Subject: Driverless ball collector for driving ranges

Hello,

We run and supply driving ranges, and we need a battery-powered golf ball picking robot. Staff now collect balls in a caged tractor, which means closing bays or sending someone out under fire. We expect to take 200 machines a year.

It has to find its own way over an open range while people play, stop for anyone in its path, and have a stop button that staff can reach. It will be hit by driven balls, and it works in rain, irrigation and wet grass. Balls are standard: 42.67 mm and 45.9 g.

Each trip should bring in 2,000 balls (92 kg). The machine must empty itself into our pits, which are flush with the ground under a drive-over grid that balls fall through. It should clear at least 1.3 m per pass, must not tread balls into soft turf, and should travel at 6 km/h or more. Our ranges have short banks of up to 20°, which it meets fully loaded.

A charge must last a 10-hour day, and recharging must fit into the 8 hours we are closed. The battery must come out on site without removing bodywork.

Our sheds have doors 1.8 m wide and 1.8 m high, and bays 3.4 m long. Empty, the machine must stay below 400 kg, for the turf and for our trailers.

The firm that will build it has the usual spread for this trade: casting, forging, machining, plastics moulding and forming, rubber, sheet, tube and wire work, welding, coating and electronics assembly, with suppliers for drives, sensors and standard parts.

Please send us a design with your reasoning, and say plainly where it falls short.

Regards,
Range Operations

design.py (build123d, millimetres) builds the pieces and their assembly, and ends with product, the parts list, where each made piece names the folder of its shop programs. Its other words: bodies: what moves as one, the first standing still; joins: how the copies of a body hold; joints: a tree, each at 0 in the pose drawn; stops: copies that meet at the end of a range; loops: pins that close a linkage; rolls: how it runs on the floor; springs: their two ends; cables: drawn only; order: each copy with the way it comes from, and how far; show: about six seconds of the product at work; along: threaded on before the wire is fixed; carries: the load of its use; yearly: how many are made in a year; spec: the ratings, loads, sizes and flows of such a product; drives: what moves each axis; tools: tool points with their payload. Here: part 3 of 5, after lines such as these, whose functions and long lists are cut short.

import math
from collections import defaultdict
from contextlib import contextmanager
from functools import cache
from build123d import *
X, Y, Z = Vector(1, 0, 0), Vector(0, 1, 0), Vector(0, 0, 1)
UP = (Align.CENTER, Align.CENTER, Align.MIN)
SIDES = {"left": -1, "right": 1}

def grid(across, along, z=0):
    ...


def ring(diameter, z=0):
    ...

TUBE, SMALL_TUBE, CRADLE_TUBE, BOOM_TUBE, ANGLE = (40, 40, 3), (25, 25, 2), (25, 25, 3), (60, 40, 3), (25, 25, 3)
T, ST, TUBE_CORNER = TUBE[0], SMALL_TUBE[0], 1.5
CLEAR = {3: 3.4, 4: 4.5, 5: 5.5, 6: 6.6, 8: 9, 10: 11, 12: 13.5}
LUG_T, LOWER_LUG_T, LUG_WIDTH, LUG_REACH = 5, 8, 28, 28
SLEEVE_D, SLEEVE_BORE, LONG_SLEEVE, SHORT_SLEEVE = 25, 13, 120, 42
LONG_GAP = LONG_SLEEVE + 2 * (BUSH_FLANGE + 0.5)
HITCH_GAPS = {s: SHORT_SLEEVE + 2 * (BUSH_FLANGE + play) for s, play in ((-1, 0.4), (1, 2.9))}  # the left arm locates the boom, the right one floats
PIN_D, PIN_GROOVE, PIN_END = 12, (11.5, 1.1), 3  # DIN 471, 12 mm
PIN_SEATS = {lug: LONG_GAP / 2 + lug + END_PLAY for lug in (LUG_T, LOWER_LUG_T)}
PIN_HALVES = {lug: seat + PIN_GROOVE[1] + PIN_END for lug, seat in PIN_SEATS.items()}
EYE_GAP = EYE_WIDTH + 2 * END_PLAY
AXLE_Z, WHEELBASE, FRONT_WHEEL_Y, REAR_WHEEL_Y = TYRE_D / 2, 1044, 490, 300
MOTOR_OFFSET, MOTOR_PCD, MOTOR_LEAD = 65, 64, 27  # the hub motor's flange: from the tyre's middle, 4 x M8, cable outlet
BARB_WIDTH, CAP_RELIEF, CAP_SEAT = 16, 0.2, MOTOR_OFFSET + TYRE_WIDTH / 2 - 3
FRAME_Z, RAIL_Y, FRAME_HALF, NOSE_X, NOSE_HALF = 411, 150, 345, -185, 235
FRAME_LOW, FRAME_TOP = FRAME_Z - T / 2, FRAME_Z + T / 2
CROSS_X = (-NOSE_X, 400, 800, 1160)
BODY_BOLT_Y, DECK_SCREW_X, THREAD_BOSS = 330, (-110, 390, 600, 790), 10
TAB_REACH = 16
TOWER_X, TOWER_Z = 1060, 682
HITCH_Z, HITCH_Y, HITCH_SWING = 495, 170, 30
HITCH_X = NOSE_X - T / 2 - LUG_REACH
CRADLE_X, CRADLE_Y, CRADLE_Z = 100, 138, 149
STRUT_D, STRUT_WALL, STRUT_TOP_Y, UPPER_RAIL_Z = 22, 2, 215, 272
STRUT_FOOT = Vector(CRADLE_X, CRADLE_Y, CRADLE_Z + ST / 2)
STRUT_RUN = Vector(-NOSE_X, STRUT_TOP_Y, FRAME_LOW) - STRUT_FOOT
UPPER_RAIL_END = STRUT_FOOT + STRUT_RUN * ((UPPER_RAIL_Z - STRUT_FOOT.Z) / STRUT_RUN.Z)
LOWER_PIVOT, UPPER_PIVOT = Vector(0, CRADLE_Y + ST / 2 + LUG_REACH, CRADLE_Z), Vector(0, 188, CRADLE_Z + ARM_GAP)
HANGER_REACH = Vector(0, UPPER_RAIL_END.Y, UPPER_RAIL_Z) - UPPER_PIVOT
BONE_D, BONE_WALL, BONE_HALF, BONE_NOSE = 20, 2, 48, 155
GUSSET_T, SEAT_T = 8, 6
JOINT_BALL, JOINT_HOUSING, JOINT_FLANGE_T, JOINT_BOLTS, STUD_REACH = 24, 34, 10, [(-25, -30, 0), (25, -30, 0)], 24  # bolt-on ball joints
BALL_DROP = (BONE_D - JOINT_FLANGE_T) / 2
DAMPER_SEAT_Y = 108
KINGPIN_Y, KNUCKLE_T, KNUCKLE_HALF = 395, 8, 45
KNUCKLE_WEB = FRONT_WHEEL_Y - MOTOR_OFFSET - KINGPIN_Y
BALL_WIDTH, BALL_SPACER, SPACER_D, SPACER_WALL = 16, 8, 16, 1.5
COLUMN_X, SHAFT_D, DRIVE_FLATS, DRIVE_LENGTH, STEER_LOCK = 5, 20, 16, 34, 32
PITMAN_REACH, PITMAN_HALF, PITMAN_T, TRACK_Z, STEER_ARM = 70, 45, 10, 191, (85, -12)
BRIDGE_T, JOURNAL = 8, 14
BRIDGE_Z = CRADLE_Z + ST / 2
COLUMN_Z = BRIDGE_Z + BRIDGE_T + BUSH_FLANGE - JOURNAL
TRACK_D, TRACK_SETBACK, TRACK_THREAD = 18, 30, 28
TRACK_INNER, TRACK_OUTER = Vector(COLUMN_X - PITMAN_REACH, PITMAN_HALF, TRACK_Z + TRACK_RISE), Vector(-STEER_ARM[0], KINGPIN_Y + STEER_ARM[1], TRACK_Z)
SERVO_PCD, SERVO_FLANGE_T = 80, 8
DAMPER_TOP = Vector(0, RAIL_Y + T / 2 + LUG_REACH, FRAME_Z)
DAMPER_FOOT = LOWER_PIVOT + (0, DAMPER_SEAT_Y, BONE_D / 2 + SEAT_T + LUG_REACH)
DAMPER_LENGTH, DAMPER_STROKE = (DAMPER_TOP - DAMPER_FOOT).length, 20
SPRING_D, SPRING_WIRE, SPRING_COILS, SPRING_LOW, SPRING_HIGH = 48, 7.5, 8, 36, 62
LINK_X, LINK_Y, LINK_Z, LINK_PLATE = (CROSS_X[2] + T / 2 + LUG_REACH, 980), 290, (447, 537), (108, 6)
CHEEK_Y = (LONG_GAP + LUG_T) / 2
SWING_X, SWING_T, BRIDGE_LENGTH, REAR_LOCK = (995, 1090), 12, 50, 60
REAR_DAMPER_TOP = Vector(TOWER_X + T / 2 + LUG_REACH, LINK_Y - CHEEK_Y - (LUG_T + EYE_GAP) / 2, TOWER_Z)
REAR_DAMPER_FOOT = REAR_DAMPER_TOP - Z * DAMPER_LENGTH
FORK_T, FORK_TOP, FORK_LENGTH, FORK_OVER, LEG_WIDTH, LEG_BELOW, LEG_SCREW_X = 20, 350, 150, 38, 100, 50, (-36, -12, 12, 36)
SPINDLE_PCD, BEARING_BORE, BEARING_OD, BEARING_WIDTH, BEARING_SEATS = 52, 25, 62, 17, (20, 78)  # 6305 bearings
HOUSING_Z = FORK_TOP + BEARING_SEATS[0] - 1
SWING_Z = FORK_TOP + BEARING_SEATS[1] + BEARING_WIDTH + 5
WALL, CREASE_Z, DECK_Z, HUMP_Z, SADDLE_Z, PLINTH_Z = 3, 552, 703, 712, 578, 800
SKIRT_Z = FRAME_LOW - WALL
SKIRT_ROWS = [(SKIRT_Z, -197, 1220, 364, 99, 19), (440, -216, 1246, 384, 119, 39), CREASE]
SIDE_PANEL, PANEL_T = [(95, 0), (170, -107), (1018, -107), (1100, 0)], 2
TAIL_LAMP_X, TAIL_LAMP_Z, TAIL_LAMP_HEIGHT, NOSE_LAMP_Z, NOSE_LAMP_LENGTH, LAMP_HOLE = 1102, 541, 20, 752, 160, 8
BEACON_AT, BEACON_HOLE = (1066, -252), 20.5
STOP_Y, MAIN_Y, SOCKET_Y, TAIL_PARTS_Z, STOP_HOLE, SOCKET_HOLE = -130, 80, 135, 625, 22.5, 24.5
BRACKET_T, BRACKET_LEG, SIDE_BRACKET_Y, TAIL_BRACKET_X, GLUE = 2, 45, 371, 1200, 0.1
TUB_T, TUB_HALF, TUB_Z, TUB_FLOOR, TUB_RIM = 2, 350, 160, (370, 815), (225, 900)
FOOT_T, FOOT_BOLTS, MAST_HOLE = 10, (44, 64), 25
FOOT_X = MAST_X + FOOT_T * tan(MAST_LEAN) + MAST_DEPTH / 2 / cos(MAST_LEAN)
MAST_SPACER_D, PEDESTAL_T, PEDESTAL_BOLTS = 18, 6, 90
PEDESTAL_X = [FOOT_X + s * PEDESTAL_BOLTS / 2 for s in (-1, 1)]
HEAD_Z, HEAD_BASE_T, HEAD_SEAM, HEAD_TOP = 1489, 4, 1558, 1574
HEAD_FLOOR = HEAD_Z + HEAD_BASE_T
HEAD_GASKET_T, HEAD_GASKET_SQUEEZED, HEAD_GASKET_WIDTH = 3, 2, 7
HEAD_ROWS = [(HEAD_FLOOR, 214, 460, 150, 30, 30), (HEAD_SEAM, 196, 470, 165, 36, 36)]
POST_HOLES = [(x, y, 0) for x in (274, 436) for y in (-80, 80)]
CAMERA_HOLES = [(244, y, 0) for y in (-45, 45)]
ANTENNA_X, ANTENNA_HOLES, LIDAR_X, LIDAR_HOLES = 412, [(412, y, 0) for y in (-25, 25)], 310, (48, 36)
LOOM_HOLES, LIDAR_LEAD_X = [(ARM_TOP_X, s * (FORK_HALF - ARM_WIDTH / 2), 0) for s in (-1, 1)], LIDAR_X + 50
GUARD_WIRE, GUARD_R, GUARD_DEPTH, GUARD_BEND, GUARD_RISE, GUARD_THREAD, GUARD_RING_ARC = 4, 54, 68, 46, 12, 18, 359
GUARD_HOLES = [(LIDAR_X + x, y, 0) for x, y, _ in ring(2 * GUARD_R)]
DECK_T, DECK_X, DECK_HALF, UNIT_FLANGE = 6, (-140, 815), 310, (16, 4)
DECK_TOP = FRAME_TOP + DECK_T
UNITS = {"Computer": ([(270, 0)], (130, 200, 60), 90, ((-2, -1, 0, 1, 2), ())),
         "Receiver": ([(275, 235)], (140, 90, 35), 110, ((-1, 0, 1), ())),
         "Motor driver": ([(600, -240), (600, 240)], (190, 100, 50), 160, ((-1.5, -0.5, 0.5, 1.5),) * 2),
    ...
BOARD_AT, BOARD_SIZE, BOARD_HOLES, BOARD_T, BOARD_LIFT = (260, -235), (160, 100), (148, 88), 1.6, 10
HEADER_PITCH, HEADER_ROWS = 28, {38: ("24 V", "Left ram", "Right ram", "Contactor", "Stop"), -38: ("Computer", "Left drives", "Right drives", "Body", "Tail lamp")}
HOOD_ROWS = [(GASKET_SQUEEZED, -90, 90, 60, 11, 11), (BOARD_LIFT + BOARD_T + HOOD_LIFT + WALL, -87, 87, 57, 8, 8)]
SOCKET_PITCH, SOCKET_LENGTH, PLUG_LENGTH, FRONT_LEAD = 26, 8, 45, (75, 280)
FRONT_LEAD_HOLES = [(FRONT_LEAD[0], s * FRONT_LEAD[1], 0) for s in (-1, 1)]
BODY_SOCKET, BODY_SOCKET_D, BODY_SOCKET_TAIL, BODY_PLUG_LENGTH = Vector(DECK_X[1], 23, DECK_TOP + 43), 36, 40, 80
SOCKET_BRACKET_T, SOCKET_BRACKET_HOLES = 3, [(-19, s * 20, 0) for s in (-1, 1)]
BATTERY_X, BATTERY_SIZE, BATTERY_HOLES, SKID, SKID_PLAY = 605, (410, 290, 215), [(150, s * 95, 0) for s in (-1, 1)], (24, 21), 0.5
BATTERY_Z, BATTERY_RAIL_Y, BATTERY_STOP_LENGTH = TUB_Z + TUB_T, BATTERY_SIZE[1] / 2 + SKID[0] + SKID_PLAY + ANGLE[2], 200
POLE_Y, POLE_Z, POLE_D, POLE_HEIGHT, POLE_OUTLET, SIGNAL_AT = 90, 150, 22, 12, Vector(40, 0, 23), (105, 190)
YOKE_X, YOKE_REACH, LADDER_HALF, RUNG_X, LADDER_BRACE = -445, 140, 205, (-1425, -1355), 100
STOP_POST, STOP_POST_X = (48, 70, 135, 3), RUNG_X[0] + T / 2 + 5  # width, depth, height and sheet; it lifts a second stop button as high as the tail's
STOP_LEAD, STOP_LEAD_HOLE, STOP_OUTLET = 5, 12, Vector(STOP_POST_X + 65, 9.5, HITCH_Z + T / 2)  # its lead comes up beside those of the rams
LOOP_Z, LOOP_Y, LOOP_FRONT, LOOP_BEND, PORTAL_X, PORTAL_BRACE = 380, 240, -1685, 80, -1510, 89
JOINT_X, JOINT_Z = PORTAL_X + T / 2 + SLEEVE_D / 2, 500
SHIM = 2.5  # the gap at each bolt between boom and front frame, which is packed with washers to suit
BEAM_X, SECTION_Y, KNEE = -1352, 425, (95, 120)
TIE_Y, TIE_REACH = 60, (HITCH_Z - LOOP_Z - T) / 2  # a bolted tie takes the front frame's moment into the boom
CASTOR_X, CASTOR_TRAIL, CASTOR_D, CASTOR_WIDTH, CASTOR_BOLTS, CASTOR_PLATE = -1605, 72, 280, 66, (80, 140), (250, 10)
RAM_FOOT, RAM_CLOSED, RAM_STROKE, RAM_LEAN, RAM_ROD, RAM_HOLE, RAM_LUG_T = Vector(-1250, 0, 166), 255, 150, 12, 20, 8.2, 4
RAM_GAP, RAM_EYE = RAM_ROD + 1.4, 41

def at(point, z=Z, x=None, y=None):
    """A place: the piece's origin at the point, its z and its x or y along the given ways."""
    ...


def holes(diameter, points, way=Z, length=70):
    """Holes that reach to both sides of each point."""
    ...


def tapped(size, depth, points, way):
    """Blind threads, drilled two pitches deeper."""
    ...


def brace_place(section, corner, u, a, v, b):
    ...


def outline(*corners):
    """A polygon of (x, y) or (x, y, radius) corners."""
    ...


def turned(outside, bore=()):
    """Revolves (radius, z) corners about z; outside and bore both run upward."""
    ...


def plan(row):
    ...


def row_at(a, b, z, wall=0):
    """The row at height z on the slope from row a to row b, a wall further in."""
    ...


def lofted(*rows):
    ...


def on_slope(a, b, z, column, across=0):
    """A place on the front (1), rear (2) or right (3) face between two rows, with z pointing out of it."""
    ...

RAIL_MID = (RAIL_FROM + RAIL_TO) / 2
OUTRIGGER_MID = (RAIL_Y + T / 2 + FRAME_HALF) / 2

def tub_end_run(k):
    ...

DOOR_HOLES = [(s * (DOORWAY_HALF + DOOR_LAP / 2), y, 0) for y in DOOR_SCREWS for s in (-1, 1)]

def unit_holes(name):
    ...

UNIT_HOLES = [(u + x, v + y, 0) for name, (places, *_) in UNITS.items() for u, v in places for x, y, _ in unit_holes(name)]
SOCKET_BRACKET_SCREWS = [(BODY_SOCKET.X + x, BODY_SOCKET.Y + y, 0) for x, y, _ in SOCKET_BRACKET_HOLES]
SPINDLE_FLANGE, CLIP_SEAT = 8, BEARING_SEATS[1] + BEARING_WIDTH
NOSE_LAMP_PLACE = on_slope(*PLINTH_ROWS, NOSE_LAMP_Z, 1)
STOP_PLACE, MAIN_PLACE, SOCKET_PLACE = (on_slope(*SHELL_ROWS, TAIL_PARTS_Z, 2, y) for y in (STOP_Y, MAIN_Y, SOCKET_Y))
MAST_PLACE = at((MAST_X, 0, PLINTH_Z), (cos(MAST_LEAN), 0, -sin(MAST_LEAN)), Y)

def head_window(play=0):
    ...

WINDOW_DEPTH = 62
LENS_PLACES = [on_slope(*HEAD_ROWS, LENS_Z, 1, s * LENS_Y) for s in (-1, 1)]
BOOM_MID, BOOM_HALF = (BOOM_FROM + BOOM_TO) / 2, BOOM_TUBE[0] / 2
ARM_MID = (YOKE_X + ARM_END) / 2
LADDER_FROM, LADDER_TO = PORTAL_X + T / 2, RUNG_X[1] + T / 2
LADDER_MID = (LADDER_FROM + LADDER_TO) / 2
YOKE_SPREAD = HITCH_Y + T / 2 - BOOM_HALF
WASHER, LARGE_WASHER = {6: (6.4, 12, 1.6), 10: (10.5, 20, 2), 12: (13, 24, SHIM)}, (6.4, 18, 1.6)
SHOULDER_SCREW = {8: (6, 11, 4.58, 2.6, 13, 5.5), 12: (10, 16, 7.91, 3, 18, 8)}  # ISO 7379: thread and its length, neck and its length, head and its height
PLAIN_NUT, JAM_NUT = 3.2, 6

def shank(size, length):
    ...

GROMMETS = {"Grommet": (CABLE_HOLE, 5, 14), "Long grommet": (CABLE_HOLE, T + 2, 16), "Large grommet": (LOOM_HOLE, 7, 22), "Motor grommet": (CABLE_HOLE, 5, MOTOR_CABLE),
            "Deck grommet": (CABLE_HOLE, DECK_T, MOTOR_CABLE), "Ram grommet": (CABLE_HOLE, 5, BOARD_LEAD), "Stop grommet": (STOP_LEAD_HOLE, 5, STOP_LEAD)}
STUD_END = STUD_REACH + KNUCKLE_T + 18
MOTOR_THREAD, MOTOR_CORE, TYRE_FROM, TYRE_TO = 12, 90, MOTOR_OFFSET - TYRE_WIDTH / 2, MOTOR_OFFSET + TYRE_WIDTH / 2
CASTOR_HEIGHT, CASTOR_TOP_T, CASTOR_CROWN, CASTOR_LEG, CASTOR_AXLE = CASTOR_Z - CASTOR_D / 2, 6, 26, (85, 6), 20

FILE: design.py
@cache
def make_castor_top():
    with BuildPart() as top:
        extrude(plan((0, -55, 55, 87.5, 12, 12)), amount=-CASTOR_TOP_T)
        turned([(12, -CASTOR_CROWN), (12, -16), (44, -16), (48, -CASTOR_TOP_T)])
        holes(CLEAR[10], grid(*CASTOR_BOLTS))
    return top.part


@cache
def make_castor_fork():
    width, thickness = CASTOR_LEG
    half, top = CASTOR_WIDTH / 2 + 3 + thickness, Vector(-24, -CASTOR_CROWN)
    run = Vector(CASTOR_TRAIL, -CASTOR_HEIGHT) - top
    with BuildPart() as fork:
        with BuildSketch(Plane.XZ):
            with Locations(top):
                SlotCenterToCenter(2 * run.length, width, rotation=-run.get_angle(X))
            split(bisect_by=Plane.XZ.offset(CASTOR_CROWN).reverse(), keep=Keep.BOTTOM)
        extrude(amount=half, both=True)
        with Locations((0, 0, -CASTOR_CROWN - thickness)):
            Box(400, 2 * (half - thickness), 400, align=(Align.CENTER, Align.CENTER, Align.MAX), mode=Mode.SUBTRACT)
        turned([(44, -CASTOR_CROWN - thickness), (44, -16.1)], [(12.1, -CASTOR_CROWN - thickness), (12.1, -16.1)])
        with Locations(at((CASTOR_TRAIL, 0, -CASTOR_HEIGHT), Y)):
            Cylinder(CASTOR_AXLE / 2, 2 * half)
    return fork.part


@cache
def make_castor_wheel():
    half, crown = CASTOR_WIDTH / 2, CASTOR_D / 2
    side = [(CASTOR_AXLE / 2 + 0.05, half + 2.8), (22, half + 2.8), (24, half - 18), (50, half - 18), (56, half - 8), (76, half, 40), (crown, half, half - 3)]
    with BuildPart() as wheel:
        revolve(Plane.XZ * outline(*side, *[(r, -z, *rest) for r, z, *rest in side[::-1]]), Axis.Z)
    return wheel.part


RAM_MOTOR, RAM_MOTOR_LENGTH, RAM_GEAR = 38, 82, (14, 44)


@cache
def make_ram_housing():
    top = RAM_CLOSED - 17
    with BuildPart() as housing:
        with BuildSketch(Plane.XY.offset(RAM_GEAR[0])):
            with Locations((RAM_MOTOR / 2, 0)):
                SlotCenterToCenter(RAM_MOTOR, 40)
        extrude(amount=RAM_GEAR[1] - RAM_GEAR[0])
        turned([(16.5, RAM_GEAR[1]), (16.5, top - 14), (18, top - 14), (18, top)], [(RAM_ROD / 2 + 0.1, RAM_GEAR[1]), (RAM_ROD / 2 + 0.1, top)])
        with Locations((RAM_MOTOR, 0, RAM_GEAR[1])):
            Cylinder(17, RAM_MOTOR_LENGTH, align=UP)
        extrude(Plane.XZ * outline((-10, RAM_GEAR[0]), (-10, -10, 9), (10, -10, 9), (10, RAM_GEAR[0])), amount=RAM_EYE / 2, both=True)
        holes(RAM_HOLE, [(0, 0, 0)], Y)
    return housing.part


@cache
def make_ram_rod():
    with BuildPart() as rod:
        turned([(RAM_ROD / 2, RAM_GEAR[1]), (RAM_ROD / 2, RAM_CLOSED + 8), (RAM_ROD / 2 - 2, RAM_CLOSED + 10)])
        holes(RAM_HOLE, [(0, 0, RAM_CLOSED)], Y)
    return rod.part


# Bought units: electrics

def mated_plugs(*places):
    """Sockets with their keyed plugs on."""
    with Locations(*places):
        Cylinder(8, SOCKET_LENGTH, align=UP)
        with Locations((0, 0, SOCKET_LENGTH)):
            Cone(10, 8, PLUG_LENGTH - SOCKET_LENGTH, align=UP)


@cache
def make_unit(name):
    _, (length, width, height), _, sockets = UNITS[name]
    with BuildPart() as unit:
        extrude(plan((0, -length / 2, length / 2, width / 2, 4, 4)), amount=height)
        with Locations((0, 0, height)), GridLocations(0, 12, 1, width // 12 - 1):
            Box(length, 7, 16, mode=Mode.SUBTRACT)  # cooling fins
        mated_plugs(*[at((end * length / 2, k * SOCKET_PITCH, height / 2), X * end) for end, row in zip((-1, 1), sockets) for k in row])
        extrude(plan((0, -length / 2, length / 2, width / 2 + UNIT_FLANGE[0], 4, 4)), amount=UNIT_FLANGE[1])
        holes(CLEAR[5], unit_holes(name))
    return unit.part


@cache
def make_battery():
    length, width, height = BATTERY_SIZE
    with BuildPart() as battery:
        extrude(plan((0, -length / 2, length / 2, width / 2, 10, 10)), amount=height)
        extrude(plan((0, -length / 2, length / 2, width / 2 + SKID[0], 10, 10)), amount=SKID[1])
        with Locations(*[at((length / 2, s * POLE_Y, POLE_Z), X) for s in (-1, 1)]):
            Cylinder(POLE_D / 2, POLE_HEIGHT, align=UP)
        mated_plugs(at((length / 2, *SIGNAL_AT), X))
        with Locations(*[(s * length / 2, 0, height - 35) for s in (-1, 1)]):
            Box(40, 110, 30, mode=Mode.SUBTRACT)  # hand holds
        tapped(8, MOTOR_THREAD, BATTERY_HOLES, Z)
    return battery.part


@cache
def make_battery_plug():
    with BuildPart() as plug:
        turned([(14, 0), (14, 34), (12, 36)])
        with Locations(at((0, 0, POLE_OUTLET.Z), X)):
            Cylinder(9, POLE_OUTLET.X, align=UP)
        Cylinder(POLE_D / 2 - 0.02, POLE_HEIGHT + 0.5, align=UP, mode=Mode.SUBTRACT)  # its shroud grips the pole's collar
    return plug.part


COUPLING = (4, 20)  # where a round socket's coupling thread begins and ends
HITCH_SOCKET_TAIL, HITCH_PLUG_LENGTH = T + 12, 58


@cache
def make_round_socket(size, tail):
    r = size / 2
    with BuildPart() as socket:
        turned([(r - 0.5, -tail), (r, 0.5 - tail), (r, 0), (r + 4, 0), (r + 4, COUPLING[0]), (r, COUPLING[0]), (r, COUPLING[1])])
    return socket.part


@cache
def make_round_plug(size, length):
    r, mouth = size / 2, COUPLING[0] + 2
    with BuildPart() as plug:
        turned([(r + 4, mouth), (r + 4, COUPLING[1] + 8), (r + 1, COUPLING[1] + 10), (r + 1, length - 1), (r, length)])
        Cylinder(r, COUPLING[1], align=UP, mode=Mode.SUBTRACT)
    return plug.part


LIDAR_BODY, ANTENNA_HEIGHT = (65, 26), 32


@cache
def make_lidar():
    side, height = LIDAR_BODY
    with BuildPart() as lidar:
        extrude(plan((0, -side / 2, side / 2, side / 2, 8, 8)), amount=-height)
        tapped(3, 5, grid(*LIDAR_HOLES), -Z)
    return lidar.part


@cache
def make_lidar_dome():
    with BuildPart() as dome:
        revolve(Plane.XZ * outline((0, 0), (0, -30), (27, -30, 25), (27, 0)), Axis.Z)
    return dome.part


@cache
def make_camera():
    with BuildPart() as camera:
        extrude(head_window(GLUE), amount=WINDOW_DEPTH - GLUE)
        add(lofted(row_at(*HEAD_ROWS, HEAD_FLOOR, 2), row_at(*HEAD_ROWS, HEAD_SEAM, 2)), mode=Mode.INTERSECT)
        tapped(4, 8, [(x, y, HEAD_FLOOR) for x, y, _ in CAMERA_HOLES], Z)
    return camera.part


@cache
def make_antenna():
    with BuildPart() as antenna:
        turned([(40, 0), (40, ANTENNA_HEIGHT - 12), (26, ANTENNA_HEIGHT)])
        tapped(4, 8, [(x - ANTENNA_X, y, 0) for x, y, _ in ANTENNA_HOLES], Z)
    return antenna.part


@cache
def make_headlight():
    with BuildPart() as lamp:
        turned([(5, -24), (5, -14), (6, -14), (6, 0), (8.5, 0), (6.5, 1.5)])
    return lamp.part


@cache
def make_nose_lamp():
    with BuildPart() as lamp:
        with BuildSketch():
            SlotOverall(NOSE_LAMP_LENGTH, 11)
        extrude(amount=3)
    return lamp.part


@cache
def make_tail_lamp():
    low, high = TAIL_LAMP_Z - TAIL_LAMP_HEIGHT / 2, TAIL_LAMP_Z + TAIL_LAMP_HEIGHT / 2
    (x0, z0), (x1, z1) = SIDE_PANEL[-2:]
    with BuildPart() as lamp:
        add(lofted(*[row_at(*SKIRT_ROWS[1:], z, -PANEL_T - GLUE) for z in (low, high)]))
        add(lofted(*[row_at(*SKIRT_ROWS[1:], z, -GLUE) for z in (low - 1, high + 1)]), mode=Mode.SUBTRACT)
        split(bisect_by=Plane((TAIL_LAMP_X, 0, CREASE_Z), z_dir=(z1 - z0, 0, x0 - x1)))
    return lamp.part


BEACON_D, BEACON_BASE, BEACON_HEIGHT = 84, 12, 58
PANEL_NUTS = {12: 19, 20: 30, 22: 30, 24: 32, BODY_SOCKET_D: 46}


@cache
def make_beacon_base():
    with BuildPart() as base:
        turned([*shank(20, 16), (BEACON_D / 2 + 2, 0), (BEACON_D / 2 + 2, BEACON_BASE)])
    return base.part


@cache
def make_beacon_lens():
    with BuildPart() as lens:
        revolve(Plane.XZ * outline((0, BEACON_BASE), (BEACON_D / 2, BEACON_BASE), (BEACON_D / 2 - 1, BEACON_HEIGHT, 34), (0, BEACON_HEIGHT)), Axis.Z)
    return lens.part


STOP_TRAVEL = 5


@cache
def make_panel_switch():
    with BuildPart() as switch:
        turned([(9, -45), (9, -14), (11, -14), (11, 0), (15, 0), (15, 11), (9.1, 11), (9.1, 2)])
    return switch.part


@cache
def make_stop_button():
    with BuildPart() as button:
        revolve(Plane.XZ * outline((0, 2 + STOP_TRAVEL), (9, 2 + STOP_TRAVEL), (9, 20), (20, 20), (20, 39, 9), (0, 39)), Axis.Z)
    return button.part


@cache
def make_main_button():
    with BuildPart() as button:
        turned([(9, 2 + STOP_TRAVEL), (9, 16), (8, 17)])
    return button.part


CHARGE_THREAD, CHARGE_FACE = 26, 14


@cache
def make_charge_socket():
    with BuildPart() as socket:
        turned([(10, -30), (10, -14), (12, -14), (12, 0), (17, 0), (17, 4), (CHARGE_THREAD / 2, 4), (CHARGE_THREAD / 2, CHARGE_FACE)])
        with Locations((0, 0, 2)), PolarLocations(6, 4):
            Cylinder(1.8, CHARGE_FACE, align=UP, mode=Mode.SUBTRACT)  # sunk contacts: two poles and the pilot pair
    return socket.part


@cache
def make_charge_cap():
    with BuildPart() as cap:
        turned([(16, 5), (16, CHARGE_FACE + 3), (14, CHARGE_FACE + 5)])
        Cylinder(CHARGE_THREAD / 2, CHARGE_FACE, align=UP, mode=Mode.SUBTRACT)
    return cap.part


# Assembly: each copy gets its place, its body, its joins and its step of the order
# Screws in tapped holes and plain nuts go in with medium threadlocker; the screws through the rod ends get 20 N m, for their spacers' sake

PLACES, BODIES, JOINS, ORDER = defaultdict(list), defaultdict(list), [], []
JOINTS, LOOPS, STOPS, SPRINGS, DRIVES, WHEELS, CABLES = [], [], [], [], [], [], []
benches = [ORDER]
TIE, REAR_LEAD = Vector(BEAM_X, TIE_Y, LOOP_Z + T / 2 + TIE_REACH), Vector(WHEELBASE - 2 * TAB_REACH, RAIL_Y + T / 2 + TAB_REACH, FRAME_Z)
HITCH_SOCKET = Vector(NOSE_X - T / 2, 0, HITCH_Z)


def xyz(vector):
    return [round(v, 4) for v in Vector(vector)]


def on_side(s, point):
    x, y, z = Vector(point)
    return Vector(x, s * y, z)


def copy_of(name, place, body):
    PLACES[name].append(place)
    BODIES[body].append(f"{name}-{len(PLACES[name])}")
    return BODIES[body][-1]


def step(copies, *moves):
    """The moves lead from the place outward."""
    way = {"from": xyz(moves[0].normalized()), "travel": round(moves[0].length)} if len(moves) == 1 else {"path": [xyz(m) for m in moves]} if moves else {}
    benches[-1].append({"put": copies, **way})
    return copies


def put(name, place, body, *moves, **joins):
    copy, = step([copy_of(name, place, body)], *moves)
    JOINS.extend([copy, other, how] for how, others in joins.items() for other in others)
    return copy


@contextmanager
def aside(group, *moves):
    benches.append([])
    yield
    steps = benches.pop()
    benches[-1].append({"group": group, "steps": steps})
    step(["@" + group], *moves)


def fasten(name, points, way, body, travel=60, *onward):
    """Screws, nuts or washers on those points; the way leads from the work out to them."""
    return step([copy_of(name, at(p, way), body) for p in points], way * travel, *onward)


def bolt_up(screw, points, way, grip, body, *onward):
    size, length = map(int, screw.split(" M")[1].split("x"))
    fasten(screw, points, way, body, length + 5, *onward)
    fasten(f"Lock nut M{size}", [Vector(p) - way * grip for p in points], -way, body, length - grip + 2, *onward)


def clinch(points, way, body, sheet):
    JOINS.extend([nut, sheet, "press"] for nut in fasten("Clinch nut M6", points, way, body, 10))

def weld_in(name, points, way, body, tube):
    JOINS.extend([sleeve, tube, "weld"] for sleeve in fasten(name, points, way, body, T + 2))


def grommets(points, way, body, wall, name="Grommet"):
    JOINS.extend([grommet, wall, "press"] for grommet in fasten(name, points, way, body, GROMMETS[name][1] + 6))


def lugs(point, axis, away, gap, body, base, name="Lug", thickness=LUG_T):
    return [put(name, at(point + axis * (k * (gap + thickness) / 2), axis, y=away), body, away * 40, weld=[base]) for k in (-1, 1)]


def bushes(point, axis, length, body, seat):
    for k in (-1, 1):
        put("Flanged bush", at(point + axis * (k * length / 2), axis * k), body, axis * (k * 12), press=[seat])


def pin(diameter, point, way, span, body, *onward):
    """A shoulder screw across the span of two lugs; a full-height nut seats its washer on the shoulder and leaves the pivot free."""
    length, (size, tail, *_) = math.ceil(span), SHOULDER_SCREW[diameter]
    seat = point + way * (span / 2 - length)
    fasten(f"Shoulder screw {diameter}x{length}", [seat], way, body, length + tail + 2, *onward)
    fasten(f"Washer M{size}", [seat], -way, body, tail + 2, *onward)
    fasten(f"Pin nut M{size}", [seat - way * WASHER[size][2]], -way, body, tail + 2, *onward)


def long_pin(point, way, body, *onward, lug=LUG_T):
    shaft, = fasten("Pivot pin" if lug == LUG_T else "Long pivot pin", [point], way, body, 2 * PIN_HALVES[lug] + 2, *onward)
    for k in (-1, 1):
        JOINS.extend([clip, shaft, "snap"] for clip in fasten("Pin circlip", [point + way * (k * (PIN_SEATS[lug] + 0.05))], way * k, body, 8))


def cap_ends(tube, points, way, body, name="End cap"):
    for point in points:
        put(name, at(point, way, x=None if abs(way.Y) > 0.5 else Y), body, way * 10, weld=[tube])


def joint(name, kind, on, moves, point, axis, **words):
    JOINTS.append({"name": name, "type": kind, "on": on, "moves": moves, "at": xyz(point), "axis": xyz(axis), **words})


def loop(first, second, point, axis, **words):
    LOOPS.append({"between": [first, second], "at": xyz(point), "axis": xyz(axis), **words})


def servo(name, place, on, moves, lock):
    by = step([copy_of("Servo case", place, on), copy_of("Servo output", place, moves)], Z * 60)
    joint(name, "hinge", on, moves, place.position, Z, range=[-lock, lock])
    DRIVES.append({"joint": name, "by": by, "rated": 54, "peak": 110, "speed": 180, "brake": True})


def wheel(name, flange, out, lead, carrier, screw, grip):
    place = at(flange, out, lead)
    stator, rotor, tyre = step([copy_of("Hub stator", place, carrier), copy_of("Hub rotor", place, name), copy_of("Tyre", place, name)], out * 150)
    fasten(screw, [(place * Pos(p)).position for p in ring(MOTOR_PCD, -grip)], -out, carrier, grip + 15)
    put("Wheel cap", place * Pos(0, 0, CAP_SEAT), name, out * 30, snap=[rotor])
    joint(name, "hinge", carrier, name, flange + out * MOTOR_OFFSET, -Y)
    DRIVES.append({"joint": name, "by": [stator, rotor], "rated": 65, "peak": 105, "speed": 700, "brake": True})
    WHEELS.append([name, tyre])


def damper(name, foot, top, axis, arm, moves, *onward):
    way, tube, rod = (top - foot).normalized(), f"{name} tube", f"{name} rod"
    place = at(foot, way, y=axis)
    *halves, spring = step([copy_of("Damper tube", place, tube), copy_of("Damper rod", place, rod), copy_of("Damper spring", place * Pos(0, 0, SPRING_LOW), tube)], *moves)
    pin(12, top, axis, EYE_GAP + 2 * LUG_T, "chassis")
    pin(12, foot, axis, EYE_GAP + 2 * LUG_T, arm, *onward)
    joint(f"{name} eye", "hinge", "chassis", rod, top, axis)
    joint(name, "slide", rod, tube, foot, way, range=[-DAMPER_STROKE, DAMPER_STROKE])
    loop(tube, arm, foot, axis)
    STOPS.extend({"joint": name, "at": k * DAMPER_STROKE, "between": halves} for k in (-1, 1))
    SPRINGS.append({"copy": spring, "from": [tube, xyz(foot + way * SPRING_LOW)], "to": [rod, xyz(top - way * SPRING_HIGH)]})


def rod_end(ball, out, nut_face, body, ball_body):
    """A rod end with its bore upright, screwed in from the way out and locked by its jam nut."""
    place = at(ball, out, y=Z)
    with aside(f"rod end {len(PLACES['Rod end']) + 1}", out * 60):
        step([copy_of("Rod end", place, body), copy_of("Rod end ball", at(ball, out - Z * out.Z, y=Z), ball_body)])
        fasten("Jam nut M12", [nut_face + out * JAM_NUT], -out, body, 40)


def weld_chassis():
    body = "chassis"
    nose = put("Frame beam", at((NOSE_X, 0, FRAME_Z), x=Y), body)
    rails = {s: put("Chassis rail", at((RAIL_MID, s * RAIL_Y, FRAME_Z)), body, Z * 60, weld=[nose]) for s in (-1, 1)}
    riggers = {(x, s): put("Outrigger", at((x, s * OUTRIGGER_MID, FRAME_Z), x=Y * s), body, Z * 60, weld=[rails[s]]) for x in CROSS_X for s in (-1, 1)}
    for x in CROSS_X[:-1]:
        put("Cross tube", at((x, 0, FRAME_Z), x=Y), body, Z * 60, weld=rails.values())
    tail = put("Tail tube", at((CROSS_X[-1], 0, FRAME_Z), x=Y), body, Z * 60, weld=rails.values())
    weld_in("Crush sleeve M6", [(CROSS_X[-1], 0, FRAME_Z)], Z, body, tail)
    for (x, s), rigger in riggers.items():
        weld_in("Crush sleeve M6", [(x, s * BODY_BOLT_Y, FRAME_Z)], Z, body, rigger)
    for s, rail in rails.items():
        weld_in("Crush sleeve M6", [(x, s * RAIL_Y, FRAME_Z) for x in PEDESTAL_X], Z, body, rail)
        weld_in("Thread boss", [(x, s * RAIL_Y, FRAME_TOP - THREAD_BOSS / 2) for x in DECK_SCREW_X], Z, body, rail)
    tabs = {s: put("Cable tab", at(on_side(s, REAR_LEAD), y=Y * -s), body, Z * 60, weld=[rail]) for s, rail in rails.items()}
    posts = [put("Hitch post", at((NOSE_X, s * RAIL_Y, (FRAME_Z + HITCH_Z) / 2), X, Z), body, Z * 60, weld=[nose]) for s in (-1, 1)]
    hitch = put("Hitch beam", at((NOSE_X, 0, HITCH_Z), x=Y), body, Z * 60, weld=posts)
    posts = [put("Tower post", at((TOWER_X, s * RAIL_Y, (FRAME_Z + TOWER_Z) / 2), X, Z), body, Z * 60, weld=[rails[s]]) for s in (-1, 1)]
    tower = put("Frame beam", at((TOWER_X, 0, TOWER_Z), x=Y), body, Z * 60, weld=posts)
    struts = {}
    for k, s in ((k, s) for k in (-1, 1) for s in (-1, 1)):
        foot, run = (Vector(k * v.X, s * v.Y, v.Z) for v in (STRUT_FOOT, STRUT_RUN))
        struts[k, s] = put("Strut", at(foot + run / 2, Z.cross(run), run), body, Z * -60, weld=[nose if k < 0 else riggers[CROSS_X[0], s]])
    bars = [put("Cradle bar", at((k * CRADLE_X, 0, CRADLE_Z), x=Y), body, Z * -60, weld=[struts[k, -1], struts[k, 1]]) for k in (-1, 1)]
    cradle = {s: put("Cradle rail", at((0, s * CRADLE_Y, CRADLE_Z)), body, Z * -60, weld=bars) for s in (-1, 1)}
    bridge = put("Column bridge", at((COLUMN_X, 0, BRIDGE_Z)), body, Z * 100, X * -300, weld=cradle.values())
    for s in (-1, 1):
        with aside(f"upper rail {s}", Vector(0, s * STRUT_RUN.Y, STRUT_RUN.Z) * 1.2):
            rail = put("Upper rail", at((0, s * UPPER_RAIL_END.Y, UPPER_RAIL_Z), x=X * s), body, weld=[struts[-1, s], struts[1, s]])
            for k in (-1, 1):
                put("Hanger", at(on_side(s, UPPER_PIVOT) + X * (k * (LONG_GAP + LUG_T) / 2), X, y=on_side(s, HANGER_REACH)), body, X * (k * 90), weld=[rail])
        lugs(on_side(s, LOWER_PIVOT), X, Y * s, LONG_GAP, body, cradle[s], "Lower lug", LOWER_LUG_T)
        lugs(on_side(s, DAMPER_TOP), X, Y * s, EYE_GAP, body, rails[s])
        put("Link bracket", at((0, s * LINK_Y, 0)), body, X * 60, weld=[riggers[CROSS_X[2], s]])
        lugs(on_side(s, REAR_DAMPER_TOP), Y, X, EYE_GAP, body, tower)
        lugs(Vector(HITCH_X, s * HITCH_Y, HITCH_Z), Y, -X, HITCH_GAPS[s], body, hitch, "Hitch lug")
        cap_ends(hitch, [(NOSE_X, s * NOSE_HALF, HITCH_Z)], Y * s, body)
        for k, bar in zip((-1, 1), bars):
            cap_ends(bar, [(k * CRADLE_X, s * (CRADLE_Y + ST / 2), CRADLE_Z)], Y * s, body, "Small end cap")
    put("Flanged bush", at((COLUMN_X, 0, BRIDGE_Z + BRIDGE_T)), body, Z * 300, press=[bridge])
    put("Hitch socket", at(HITCH_SOCKET, -X), body, X * -60)
    fasten("Panel nut M20", [HITCH_SOCKET + X * T], X, body, 20)
    for s, tab in tabs.items():
        grommets([on_side(s, REAR_LEAD)], Z, body, tab, "Motor grommet")
    return hitch


def fit_wishbone(body, pivot, s, lower):
    out = Y * s
    with aside(body, out * 300):
        sleeve = put("Pivot sleeve", at(pivot, X), body)
        bone = put("Wishbone", at(pivot, x=X * s), body, out * 40, weld=[sleeve])
        put("Lower gusset" if lower else "Nose gusset", at(pivot + out * BONE_NOSE - Z * (BONE_D / 2 + GUSSET_T), x=X * s), body, Z * -30, weld=[bone])
        if lower:
            seat = put("Damper seat", at(pivot + out * DAMPER_SEAT_Y + Z * (BONE_D / 2)), body, Z * 30, weld=[bone])
            lugs(on_side(s, DAMPER_FOOT), X, Z, EYE_GAP, body, seat)
        bushes(pivot, X, LONG_SLEEVE, body, sleeve)
    long_pin(pivot, -X, "chassis", lug=LOWER_LUG_T if lower else LUG_T)
    joint(body, "hinge", "chassis", body, pivot, X * s)
    return Vector(0, s * KINGPIN_Y, pivot.Z - BALL_DROP)


def fit_front_axle():
    over_ball = BALL_WIDTH / 2 + BALL_SPACER
    with aside("steering column", Z * 400):
        column = put("Steering column", at((COLUMN_X, 0, COLUMN_Z)), "steering")
        put("Pitman arm", at((COLUMN_X, 0, TRACK_INNER.Z + over_ball)), "steering", Z * -60, weld=[column])
    put("Pin circlip", at((COLUMN_X, 0, COLUMN_Z + PIN_END + 0.05)), "steering", Z * -20, snap=[column])
    for side, s in SIDES.items():
        knuckle, rod, lower, upper, out = f"{side} knuckle", f"{side} track rod", f"{side} lower arm", f"{side} upper arm", Y * s
        low = fit_wishbone(lower, on_side(s, LOWER_PIVOT), s, True)
        high = fit_wishbone(upper, on_side(s, UPPER_PIVOT), s, False)
        damper(f"{side} front damper", on_side(s, DAMPER_FOOT), on_side(s, DAMPER_TOP), -X, lower, [out * 22 + Z * 8, Z * 300])
        inner, outer = on_side(s, TRACK_INNER), on_side(s, TRACK_OUTER)
        way, flange = (outer - inner).normalized(), Vector(0, s * (KINGPIN_Y + KNUCKLE_WEB), AXLE_Z)
        with aside(rod, way * 450):
            put("Track rod", at((inner + outer) / 2, Z - way * way.Z, way), rod)
            rod_end(inner, -way, inner + way * TRACK_SETBACK, rod, "steering")
            rod_end(outer, way, outer - way * TRACK_SETBACK, rod, knuckle)
        joints = [(arm, ball, at(ball, up, y=out), up) for arm, ball, up in ((lower, low, Z), (upper, high, -Z))]
        with aside(knuckle, out * 120):
            channel = put("Knuckle", at((low + high) / 2, x=X * s), knuckle)
            put("Steering arm", at((0, low.Y, TRACK_Z + over_ball + KNUCKLE_T / 2), Z * s, X), knuckle, out * -60, weld=[channel])
            grommets([flange - out * KNUCKLE_T + Z * MOTOR_LEAD], -out, knuckle, channel, "Deck grommet")
            wheel(f"{side} front wheel", flange, out, Z, knuckle, "Bolt M8x20", KNUCKLE_T)
            for arm, ball, place, up in joints:
                step([copy_of("Ball joint", place, arm), copy_of("Ball stud", place, knuckle)], up * (STUD_END - STUD_REACH + 1), out * -80)
                fasten("Lock nut M12", [ball - up * (STUD_REACH + KNUCKLE_T)], -up, knuckle, 20)
        for arm, ball, place, up in joints:
            face = ball.Z + JOINT_FLANGE_T / 2 - (JOINT_FLANGE_T + GUSSET_T) * (arm == lower)
            bolt_up("Bolt M10x30", [(x, s * (KINGPIN_Y + y), face) for x, y, _ in JOINT_BOLTS], -up, JOINT_FLANGE_T + GUSSET_T, arm)
        for ball, body, plate in ((inner, "steering", PITMAN_T), (outer, knuckle, KNUCKLE_T)):
            put("Ball spacer", at(ball + Z * (BALL_WIDTH / 2)), body, X * -200)
            bolt_up("Socket screw M12x50", [ball - Z * (BALL_WIDTH / 2)], -Z, BALL_WIDTH + BALL_SPACER + plate, body)
        joint(f"{side} kingpin", "ball", lower, knuckle, low, Z, range=[-13, 13])
        joint(rod, "ball", "steering", rod, inner, Z, range=[-13, 13])
        loop(upper, knuckle, high, Z, type="ball")
        loop(rod, knuckle, outer, Z, type="ball")


def fit_link(body, eyes, out):
    with aside(body, X * 40, Z * 300):
        plate = put("Link plate", at((eyes[0] + eyes[1]) / 2), body)
        for eye, way in zip(eyes, (-X, X)):
            bushes(eye, Y, LONG_SLEEVE, body, put("Pivot sleeve", at(eye, Y), body, way * 30, weld=[plate]))
    long_pin(eyes[0], -out, "chassis", Z * 300)
    joint(body, "hinge", "chassis", body, eyes[0], -Y)


def weld_carrier(body, s):
    out, foot, middle = Y * s, on_side(s, REAR_DAMPER_FOOT), SWING_Z + SWING_T / 2
    plate = put("Swing plate", at((WHEELBASE, s * LINK_Y, middle), Z * s, X), body)
    cheeks = [put("Carrier cheek", at(out * (LINK_Y + k * CHEEK_Y), -Y, X), body, out * (k * 30), weld=[plate]) for k in (-1, 1)]
    put("Carrier web", at((SWING_X[0] + LUG_T / 2, s * LINK_Y, SWING_Z + SWING_T), X, Z), body, Z * 100, weld=[plate, *cheeks])
    bridge = put("Damper bridge", at((SWING_X[1] - BRIDGE_LENGTH / 2, foot.Y, middle)), body, out * -30, weld=cheeks[:1])
    put("Damper lug", at(foot - out * ((EYE_GAP + LUG_T) / 2), Y, y=X), body, out * -30, weld=[bridge])


def fit_rear_leg(side, s):
    carrier, fork, lower, upper, out = f"{side} carrier", f"{side} fork", f"{side} lower link", f"{side} upper link", Y * s
    above = lambda z: Vector(WHEELBASE, s * REAR_WHEEL_Y, z)
    eyes = {body: [Vector(x, s * LINK_Y, z) for x in LINK_X] for body, z in zip((lower, upper), LINK_Z)}
    for body, pair in eyes.items():
        fit_link(body, pair, out)
    with aside(fork, Z * -660):
        leg = above(AXLE_Z) - out * (MOTOR_OFFSET + FORK_T / 2)
        grommets([leg - out * (FORK_T / 2) + Z * MOTOR_LEAD], -out, fork, put("Fork leg", at(leg, x=X * s), fork), "Motor grommet")
        put("Fork top", at(above(FORK_TOP - FORK_T / 2), x=X * s), fork, Z * 30)
        fasten("Socket screw M8x35", [(leg.X + x, leg.Y, FORK_TOP) for x in LEG_SCREW_X], Z, fork)
        spindle = put("Spindle", at(above(FORK_TOP)), fork, Z * 30)
        fasten("Bolt M8x25", [above(FORK_TOP + SPINDLE_FLANGE) + p for p in ring(SPINDLE_PCD)], Z, fork, 160)
        outers = []
        for seat in BEARING_SEATS:
            inner, outer = step([copy_of("Bearing inner", at(above(FORK_TOP + seat)), fork), copy_of("Bearing outer", at(above(FORK_TOP + seat)), carrier)], Z * 140)
            if not outers:
                housing = put("Spindle housing", at(above(HOUSING_Z)), carrier, Z * 140)
            outers.append(outer)
            JOINS.extend([[inner, spindle, "press"], [outer, housing, "press"]])
        put("Circlip", at(above(FORK_TOP + CLIP_SEAT)), fork, Z * 80, snap=[spindle])
        with aside(carrier, Z * 80):
            weld_carrier(carrier, s)
        servo(f"{side} rear steering", at(above(SWING_Z + SWING_T)), carrier, fork, REAR_LOCK)
        fasten("Socket screw M6x35", [above(SWING_Z + SWING_T + SERVO_FLANGE_T) + p for p in ring(SERVO_PCD)], Z, carrier, 220)
    for _, eye in eyes.values():
        long_pin(eye, -out, carrier, Z * 300)
    joint(carrier, "hinge", lower, carrier, eyes[lower][1], -Y)
    loop(upper, carrier, eyes[upper][1], Y)
    damper(f"{side} rear damper", on_side(s, REAR_DAMPER_FOOT), on_side(s, REAR_DAMPER_TOP), -out, carrier, [X * 40 + Z * 5, X * 200], X * 40, Z * 300)


def tub_end(k, outward):
    """The place of the tub's front (0) or rear (1) wall, with z pointing out of the tub."""
    run = tub_end_run(k)
    return at((TUB_FLOOR[k], 0, TUB_Z + TUB_T), Y.cross(run) * (2 * k - 1), y=run) * Pos(0, 0, outward)


def battery_pole(s):
    return at((BATTERY_X + BATTERY_SIZE[0] / 2, s * POLE_Y, BATTERY_Z + POLE_Z), X, Y * s)


def fit_battery():
    body, door = "chassis", tub_end(1, TUB_T / 2)
    battery = put("Battery", at((BATTERY_X, 0, BATTERY_Z)), body, X * 900)
    fasten("Bolt M8x12", [(BATTERY_X + x, y, TUB_Z) for x, y, _ in BATTERY_HOLES], -Z, body, 20)
    for s in (-1, 1):
        put("Battery plug", battery_pole(s), body, X * 500, press=[battery])
    put("Battery door", door, body, X * 500)
    fasten("Bolt M6x10", [(door * Pos(x, y, TUB_T / 2)).position for x, y, _ in DOOR_HOLES], Plane(door).z_dir, body, 20, X * 500)


def fit_lower_body():
    body, bolts = "chassis", lambda xs, z: [(x, s * BODY_BOLT_Y, z) for x in xs for s in (-1, 1)]
    front = put("Front skirt", Location(), body, X * -900)
    rear = put("Rear skirt", Location(), body, Z * -500)
    fasten("Bolt M6x55", bolts(CROSS_X[3:], FRAME_TOP), Z, body)
    fasten("Large washer M6", bolts(CROSS_X[3:], SKIRT_Z), -Z, body, 20)
    fasten("Lock nut M6", bolts(CROSS_X[3:], SKIRT_Z - LARGE_WASHER[2]), -Z, body, 20)
    with aside("tub", Z * -300):
        tub = put("Tub", Location(), body)
        clinch(bolts(CROSS_X[1:3], SKIRT_Z - TUB_T), -Z, body, tub)
        put("Tub front", tub_end(0, -TUB_T / 2), body, X * -100, weld=[tub])
        put("Battery stop", at((BATTERY_X - BATTERY_SIZE[0] / 2, 0, BATTERY_Z), x=Y), body, Z * 300, weld=[tub])
        for side, s in SIDES.items():
            put("Battery rail", at((BATTERY_X, s * BATTERY_RAIL_Y, BATTERY_Z + ANGLE[1]), -Z, X * s), body, Z * 300, weld=[tub])
            with aside(f"{side} tub rear", X * 100):
                place = tub_end(1, -TUB_T / 2)
                plate = put("Tub rear", place * Rot(0, 90 - 90 * s, 0), body, weld=[tub])
                clinch([(place * Pos(x, y, -TUB_T / 2)).position for x, y, _ in DOOR_HOLES if s * x > 0], -Plane(place).z_dir, body, plate)
    fasten("Bolt M6x55", bolts(CROSS_X[1:3], FRAME_TOP), Z, body)
    for side, s in SIDES.items():
        wheel(f"{side} rear wheel", Vector(WHEELBASE, s * (REAR_WHEEL_Y - MOTOR_OFFSET), AXLE_Z), Y * s, Z, f"{side} fork", "Bolt M8x30", FORK_T)
        face = Plane(on_slope(*SKIRT_ROWS[1:], CREASE_Z, 3))
        put("Side panel", at(on_side(s, face.origin + face.z_dir * (PANEL_T / 2 + GLUE)), on_side(s, face.z_dir) * -s, X), body, Y * (s * 30), glue=[front, rear])
    put("Tail lamp", Location(), body, X * 200, glue=[rear])


def fit_deck():
    body = "chassis"
    deck = put("Deck", at((0, 0, FRAME_TOP)), body, Z * 300)
    fasten("Button screw M5x16", [(x, s * RAIL_Y, DECK_TOP) for x in DECK_SCREW_X for s in (-1, 1)], Z, body, 150)
    grommets([(x, y, DECK_TOP) for x, y, _ in FRONT_LEAD_HOLES], Z, body, deck, "Deck grommet")
    put("Socket bracket", at((BODY_SOCKET.X, BODY_SOCKET.Y, DECK_TOP)), body, Z * 100)
    fasten("Socket screw M5x8", [(x, y, DECK_TOP + SOCKET_BRACKET_T) for x, y, _ in SOCKET_BRACKET_SCREWS], Z, body, 100)
    put("Body socket", at(BODY_SOCKET, X), body, X * 60)
    fasten(f"Panel nut M{BODY_SOCKET_D}", [BODY_SOCKET - X * SOCKET_BRACKET_T], -X, body, BODY_SOCKET_TAIL)
    for name, (places, *_) in UNITS.items():
        step([copy_of(name, at((x, y, DECK_TOP)), body) for x, y in places], Z * 100)
    fasten("Socket screw M5x10", [(x, y, DECK_TOP + UNIT_FLANGE[1]) for x, y, _ in UNIT_HOLES], Z, body, 100)
    base, top = Vector(*BOARD_AT, DECK_TOP), HOOD_ROWS[1][0]
    corners = [base + p for p in grid(*BOARD_HOLES)]
    put("Hood gasket", at(base), body, Z * 80, glue=[deck])
    fasten("Standoff M3x10", corners, Z, body, 80)
    put("Controller board", at(base + Z * BOARD_LIFT), body, Z * 80)
    fasten("Standoff M3x35", [p + Z * (BOARD_LIFT + BOARD_T) for p in corners], Z, body, 80)
    hood = put("Board hood", at(base), body, Z * 80)
    for y in HEADER_ROWS:
        put("Cable entry", at(base + (0, y, top)), body, Z * 20, press=[hood])
    fasten("Sealing screw M3x8", [p + Z * top for p in corners], Z, body, 80)
    servo("steering", at((COLUMN_X, 0, DECK_TOP)), body, "steering", STEER_LOCK)
    fasten("Socket screw M6x16", [(COLUMN_X + x, y, DECK_TOP + SERVO_FLANGE_T) for x, y, _ in ring(SERVO_PCD)], Z, body, 220)


def build_mast():
    body, back, inside = "chassis", Plane(MAST_PLACE).z_dir, HEAD_FLOOR + WALL
    raised = lambda points, z: [(x, y, z) for x, y, _ in points]
    foot = put("Mast foot", at((FOOT_X, 0, PLINTH_Z)), body)
    front = put("Mast front", MAST_PLACE, body, Z * 50, weld=[foot])
    strips = [put(name, MAST_PLACE, body, X * 400, weld=[front]) for name in ("Mast left", "Mast right", "Mast inner")]
    rear = put("Mast back", MAST_PLACE, body, X * 400, weld=[foot, *strips])
    base = put("Head base", at((0, 0, HEAD_Z)), body, Z * 30, weld=[front, rear, *strips])
    cover = put("Head cover", Location(), body, Z * 100)
    grommets(raised(LOOM_HOLES, inside), Z, body, cover, "Large grommet")
    grommets([(LIDAR_LEAD_X, 0, HEAD_Z)], -Z, body, base)
    fasten("Standoff M4x75", raised(POST_HOLES, inside), Z, body, 100)
    put("Camera", Location(), body, X * -100, glue=[cover])
    fasten("Button screw M4x10", raised(CAMERA_HOLES, HEAD_Z), -Z, body, 30)
    put("Antenna", at((ANTENNA_X, 0, inside)), body, Z * 100)
    fasten("Button screw M4x12", raised(ANTENNA_HOLES, HEAD_Z), -Z, body, 30)
    step([copy_of("Lidar", at((LIDAR_X, 0, HEAD_Z)), body), copy_of("Lidar dome", at((LIDAR_X, 0, HEAD_Z - LIDAR_BODY[1])), body)], Z * -10, X * -200)
    fasten("Socket screw M3x10", [(LIDAR_X + x, y, inside) for x, y, _ in grid(*LIDAR_HOLES)], Z, body, 100)
    with aside("lidar guard", Z * -80, X * -200):
        guard = put("Guard ring", at((LIDAR_X, 0, HEAD_Z - GUARD_DEPTH + GUARD_BEND)), body)
        for name, way in (("Guard hoop", X + Y), ("Deep guard hoop", X - Y)):
            put(name, at((LIDAR_X, 0, HEAD_Z), x=way), body, Z * -100, weld=[guard])
        fasten("Nut M4", raised(GUARD_HOLES, HEAD_Z - PLAIN_NUT), Z, body, 30)
    fasten("Nut M4", raised(GUARD_HOLES, inside), Z, body, 100)
    for place in LENS_PLACES:
        inward = -Plane(place).z_dir
        put("Headlight", place, body, inward * -40)
        fasten("Panel nut M12", [place.position + inward * WALL], inward, body, 25, Z * 80)
    put("Head gasket", at((0, 0, HEAD_SEAM - HEAD_GASKET_SQUEEZED)), body, Z * 40, glue=[cover])
    put("Head lid", Location(), body, Z * 40)
    put("Antenna window", at((0, 0, HEAD_TOP)), body, Z * 20)
    fasten("Sealing screw M4x12", raised(POST_HOLES, HEAD_TOP + PANEL_T), Z, body, 20)


def fit_upper_body():
    body, feet = "chassis", [(x, s * RAIL_Y) for x in PEDESTAL_X for s in (-1, 1)]
    mast_bolts = [Vector(FOOT_X, 0, PLINTH_Z - WALL) + p for p in grid(*FOOT_BOLTS)]
    with aside("upper body", Z * 400):
        shell = put("Shell", Location(), body)
        for name, place, x, y in (*(("Side bracket", at((CROSS_X[0], 0, 0), x=X * s), CROSS_X[0], s * BODY_BOLT_Y) for s in (-1, 1)), ("Tail bracket", Location(), CROSS_X[-1], 0)):
            with aside(f"bracket {y}", Z * -200):
                clinch([(x, y, FRAME_TOP + BRACKET_T)], Z, body, put(name, place, body, glue=[shell]))
        put("Nose lamp", NOSE_LAMP_PLACE, body, Plane(NOSE_LAMP_PLACE).z_dir * 100, glue=[shell])
        step([copy_of(name, at((*BEACON_AT, HUMP_Z)), body) for name in ("Beacon base", "Beacon lens")], Z * 100)
        fasten("Panel nut M20", [(*BEACON_AT, HUMP_Z - WALL)], -Z, body, 300)
        inward = -Plane(STOP_PLACE).z_dir
        for name, place in (("Stop", STOP_PLACE), ("Main", MAIN_PLACE)):
            button = f"{name.lower()} button"
            switch = step([copy_of(f"{name} switch", place, body), copy_of(f"{name} button", place, button)], inward * -60)
            fasten("Panel nut M22", [place.position + inward * WALL], inward, body)
            joint(button, "slide", body, button, place.position, inward, range=[0, STOP_TRAVEL], holds_by=switch)
        put("Charge socket", SOCKET_PLACE, body, inward * -60)
        fasten("Panel nut M24", [SOCKET_PLACE.position + inward * WALL], inward, body)
        put("Charge cap", SOCKET_PLACE, body, inward * -20)
        for s in (-1, 1):
            with aside(f"pedestal {s}", Z * -400):
                clinch([(x, s * RAIL_Y, DECK_TOP + PEDESTAL_T) for x in PEDESTAL_X], Z, body, put("Pedestal leg", at((FOOT_X, 0, 0), x=X * s), body))
        fasten("Mast spacer", mast_bolts, Z, body, 20)
        with aside("mast", Z * 30):
            build_mast()
        fasten("Bolt M8x20", [p - Z * PEDESTAL_T for p in mast_bolts], -Z, body, 400)
    sides = [Vector(CROSS_X[0], s * BODY_BOLT_Y, SKIRT_Z) for s in (-1, 1)]
    fasten("Large washer M6", sides, -Z, body, 20)
    fasten("Bolt M6x55", [p - Z * LARGE_WASHER[2] for p in sides] + [(CROSS_X[-1], 0, FRAME_LOW)], -Z, body, 400)
    fasten("Bolt M6x60", [(x, y, FRAME_LOW) for x, y in feet[2:]], -Z, body, 400)
    for x, y in feet[:2]:
        fasten("Bolt M6x60", [(x, y, FRAME_LOW)], -Z, body, 66, Y * (4 * y))
    put("Body plug", at(BODY_SOCKET, X), body, X * 110, Z * -500)


def weld_boom():
    body, level = "boom", lambda x, y: Vector(x, y, HITCH_Z)
    tube = put("Boom tube", at(level(BOOM_MID, 0)), body)
    bar = put("Yoke bar", at(level(YOKE_X + T / 2, 0), x=Y), body, Z * 60, weld=[tube])
    rung = put("Ladder rung", at(level(RUNG_X[0], 0), x=Y), body, Z * 60, weld=[tube])
    sleeves, arms = {}, []
    for s in (-1, 1):
        arms.append(put("Yoke arm", at(level(ARM_MID, s * HITCH_Y)), body, Z * 60, weld=[bar]))
        put("Yoke brace", brace_place(TUBE, level(YOKE_X, s * BOOM_HALF), -X, YOKE_REACH, Y * s, YOKE_SPREAD), body, Z * 60, weld=[tube, bar, arms[-1]])
        sleeves[s] = put("Hitch sleeve", at(level(HITCH_X, s * HITCH_Y), Y), body, Y * (s * 60), weld=arms[-1:])
        half = put("Half rung", at(level(RUNG_X[1], s * (LADDER_HALF - T + BOOM_HALF) / 2), x=Y), body, Z * 60, weld=[tube])
        rail = put("Ladder rail", at(level(LADDER_MID, s * (LADDER_HALF - T / 2))), body, Z * 60, weld=[rung, half])
        weld_in("Crush sleeve M12", [(JOINT_X, s * (LADDER_HALF - T / 2), JOINT_Z)], Y * s, body, rail)
        put("Ladder brace", brace_place(TUBE, level(LADDER_TO, s * BOOM_HALF), X, LADDER_BRACE, Y * s, LADDER_BRACE), body, Z * 60, weld=[tube, half])
        cap_ends(rail, [level(LADDER_TO, s * (LADDER_HALF - T / 2))], X, body)
    put("Tie lug", at(TIE + Y * ((SHIM + LUG_T) / 2), Y, y=-Z), body, Z * -60, weld=[half])
    put("Stop post", at((STOP_POST_X, 0, STOP_OUTLET.Z)), body, Z * 60, weld=[tube])
    for s, sleeve in sleeves.items():
        bushes(level(HITCH_X, s * HITCH_Y), Y, SHORT_SLEEVE, body, sleeve)
    grommets([level(YOKE_X + T, 0)], X, body, bar, "Long grommet")
    grommets([level(BEAM_X, 0) - Z * (T / 2)], -Z, body, tube)
    grommets([STOP_OUTLET], Z, body, tube, "Stop grommet")
    place, button = at((STOP_POST_X, 0, TAIL_PARTS_Z), -X, y=Z), "front stop button"
    switch = step([copy_of("Stop switch", place, body), copy_of("Stop button", place, button)], X * -60)
    fasten("Panel nut M22", [place.position + X * STOP_POST[3]], X, body)
    joint(button, "slide", body, button, place.position, X, range=[0, STOP_TRAVEL], holds_by=switch)
    return arms
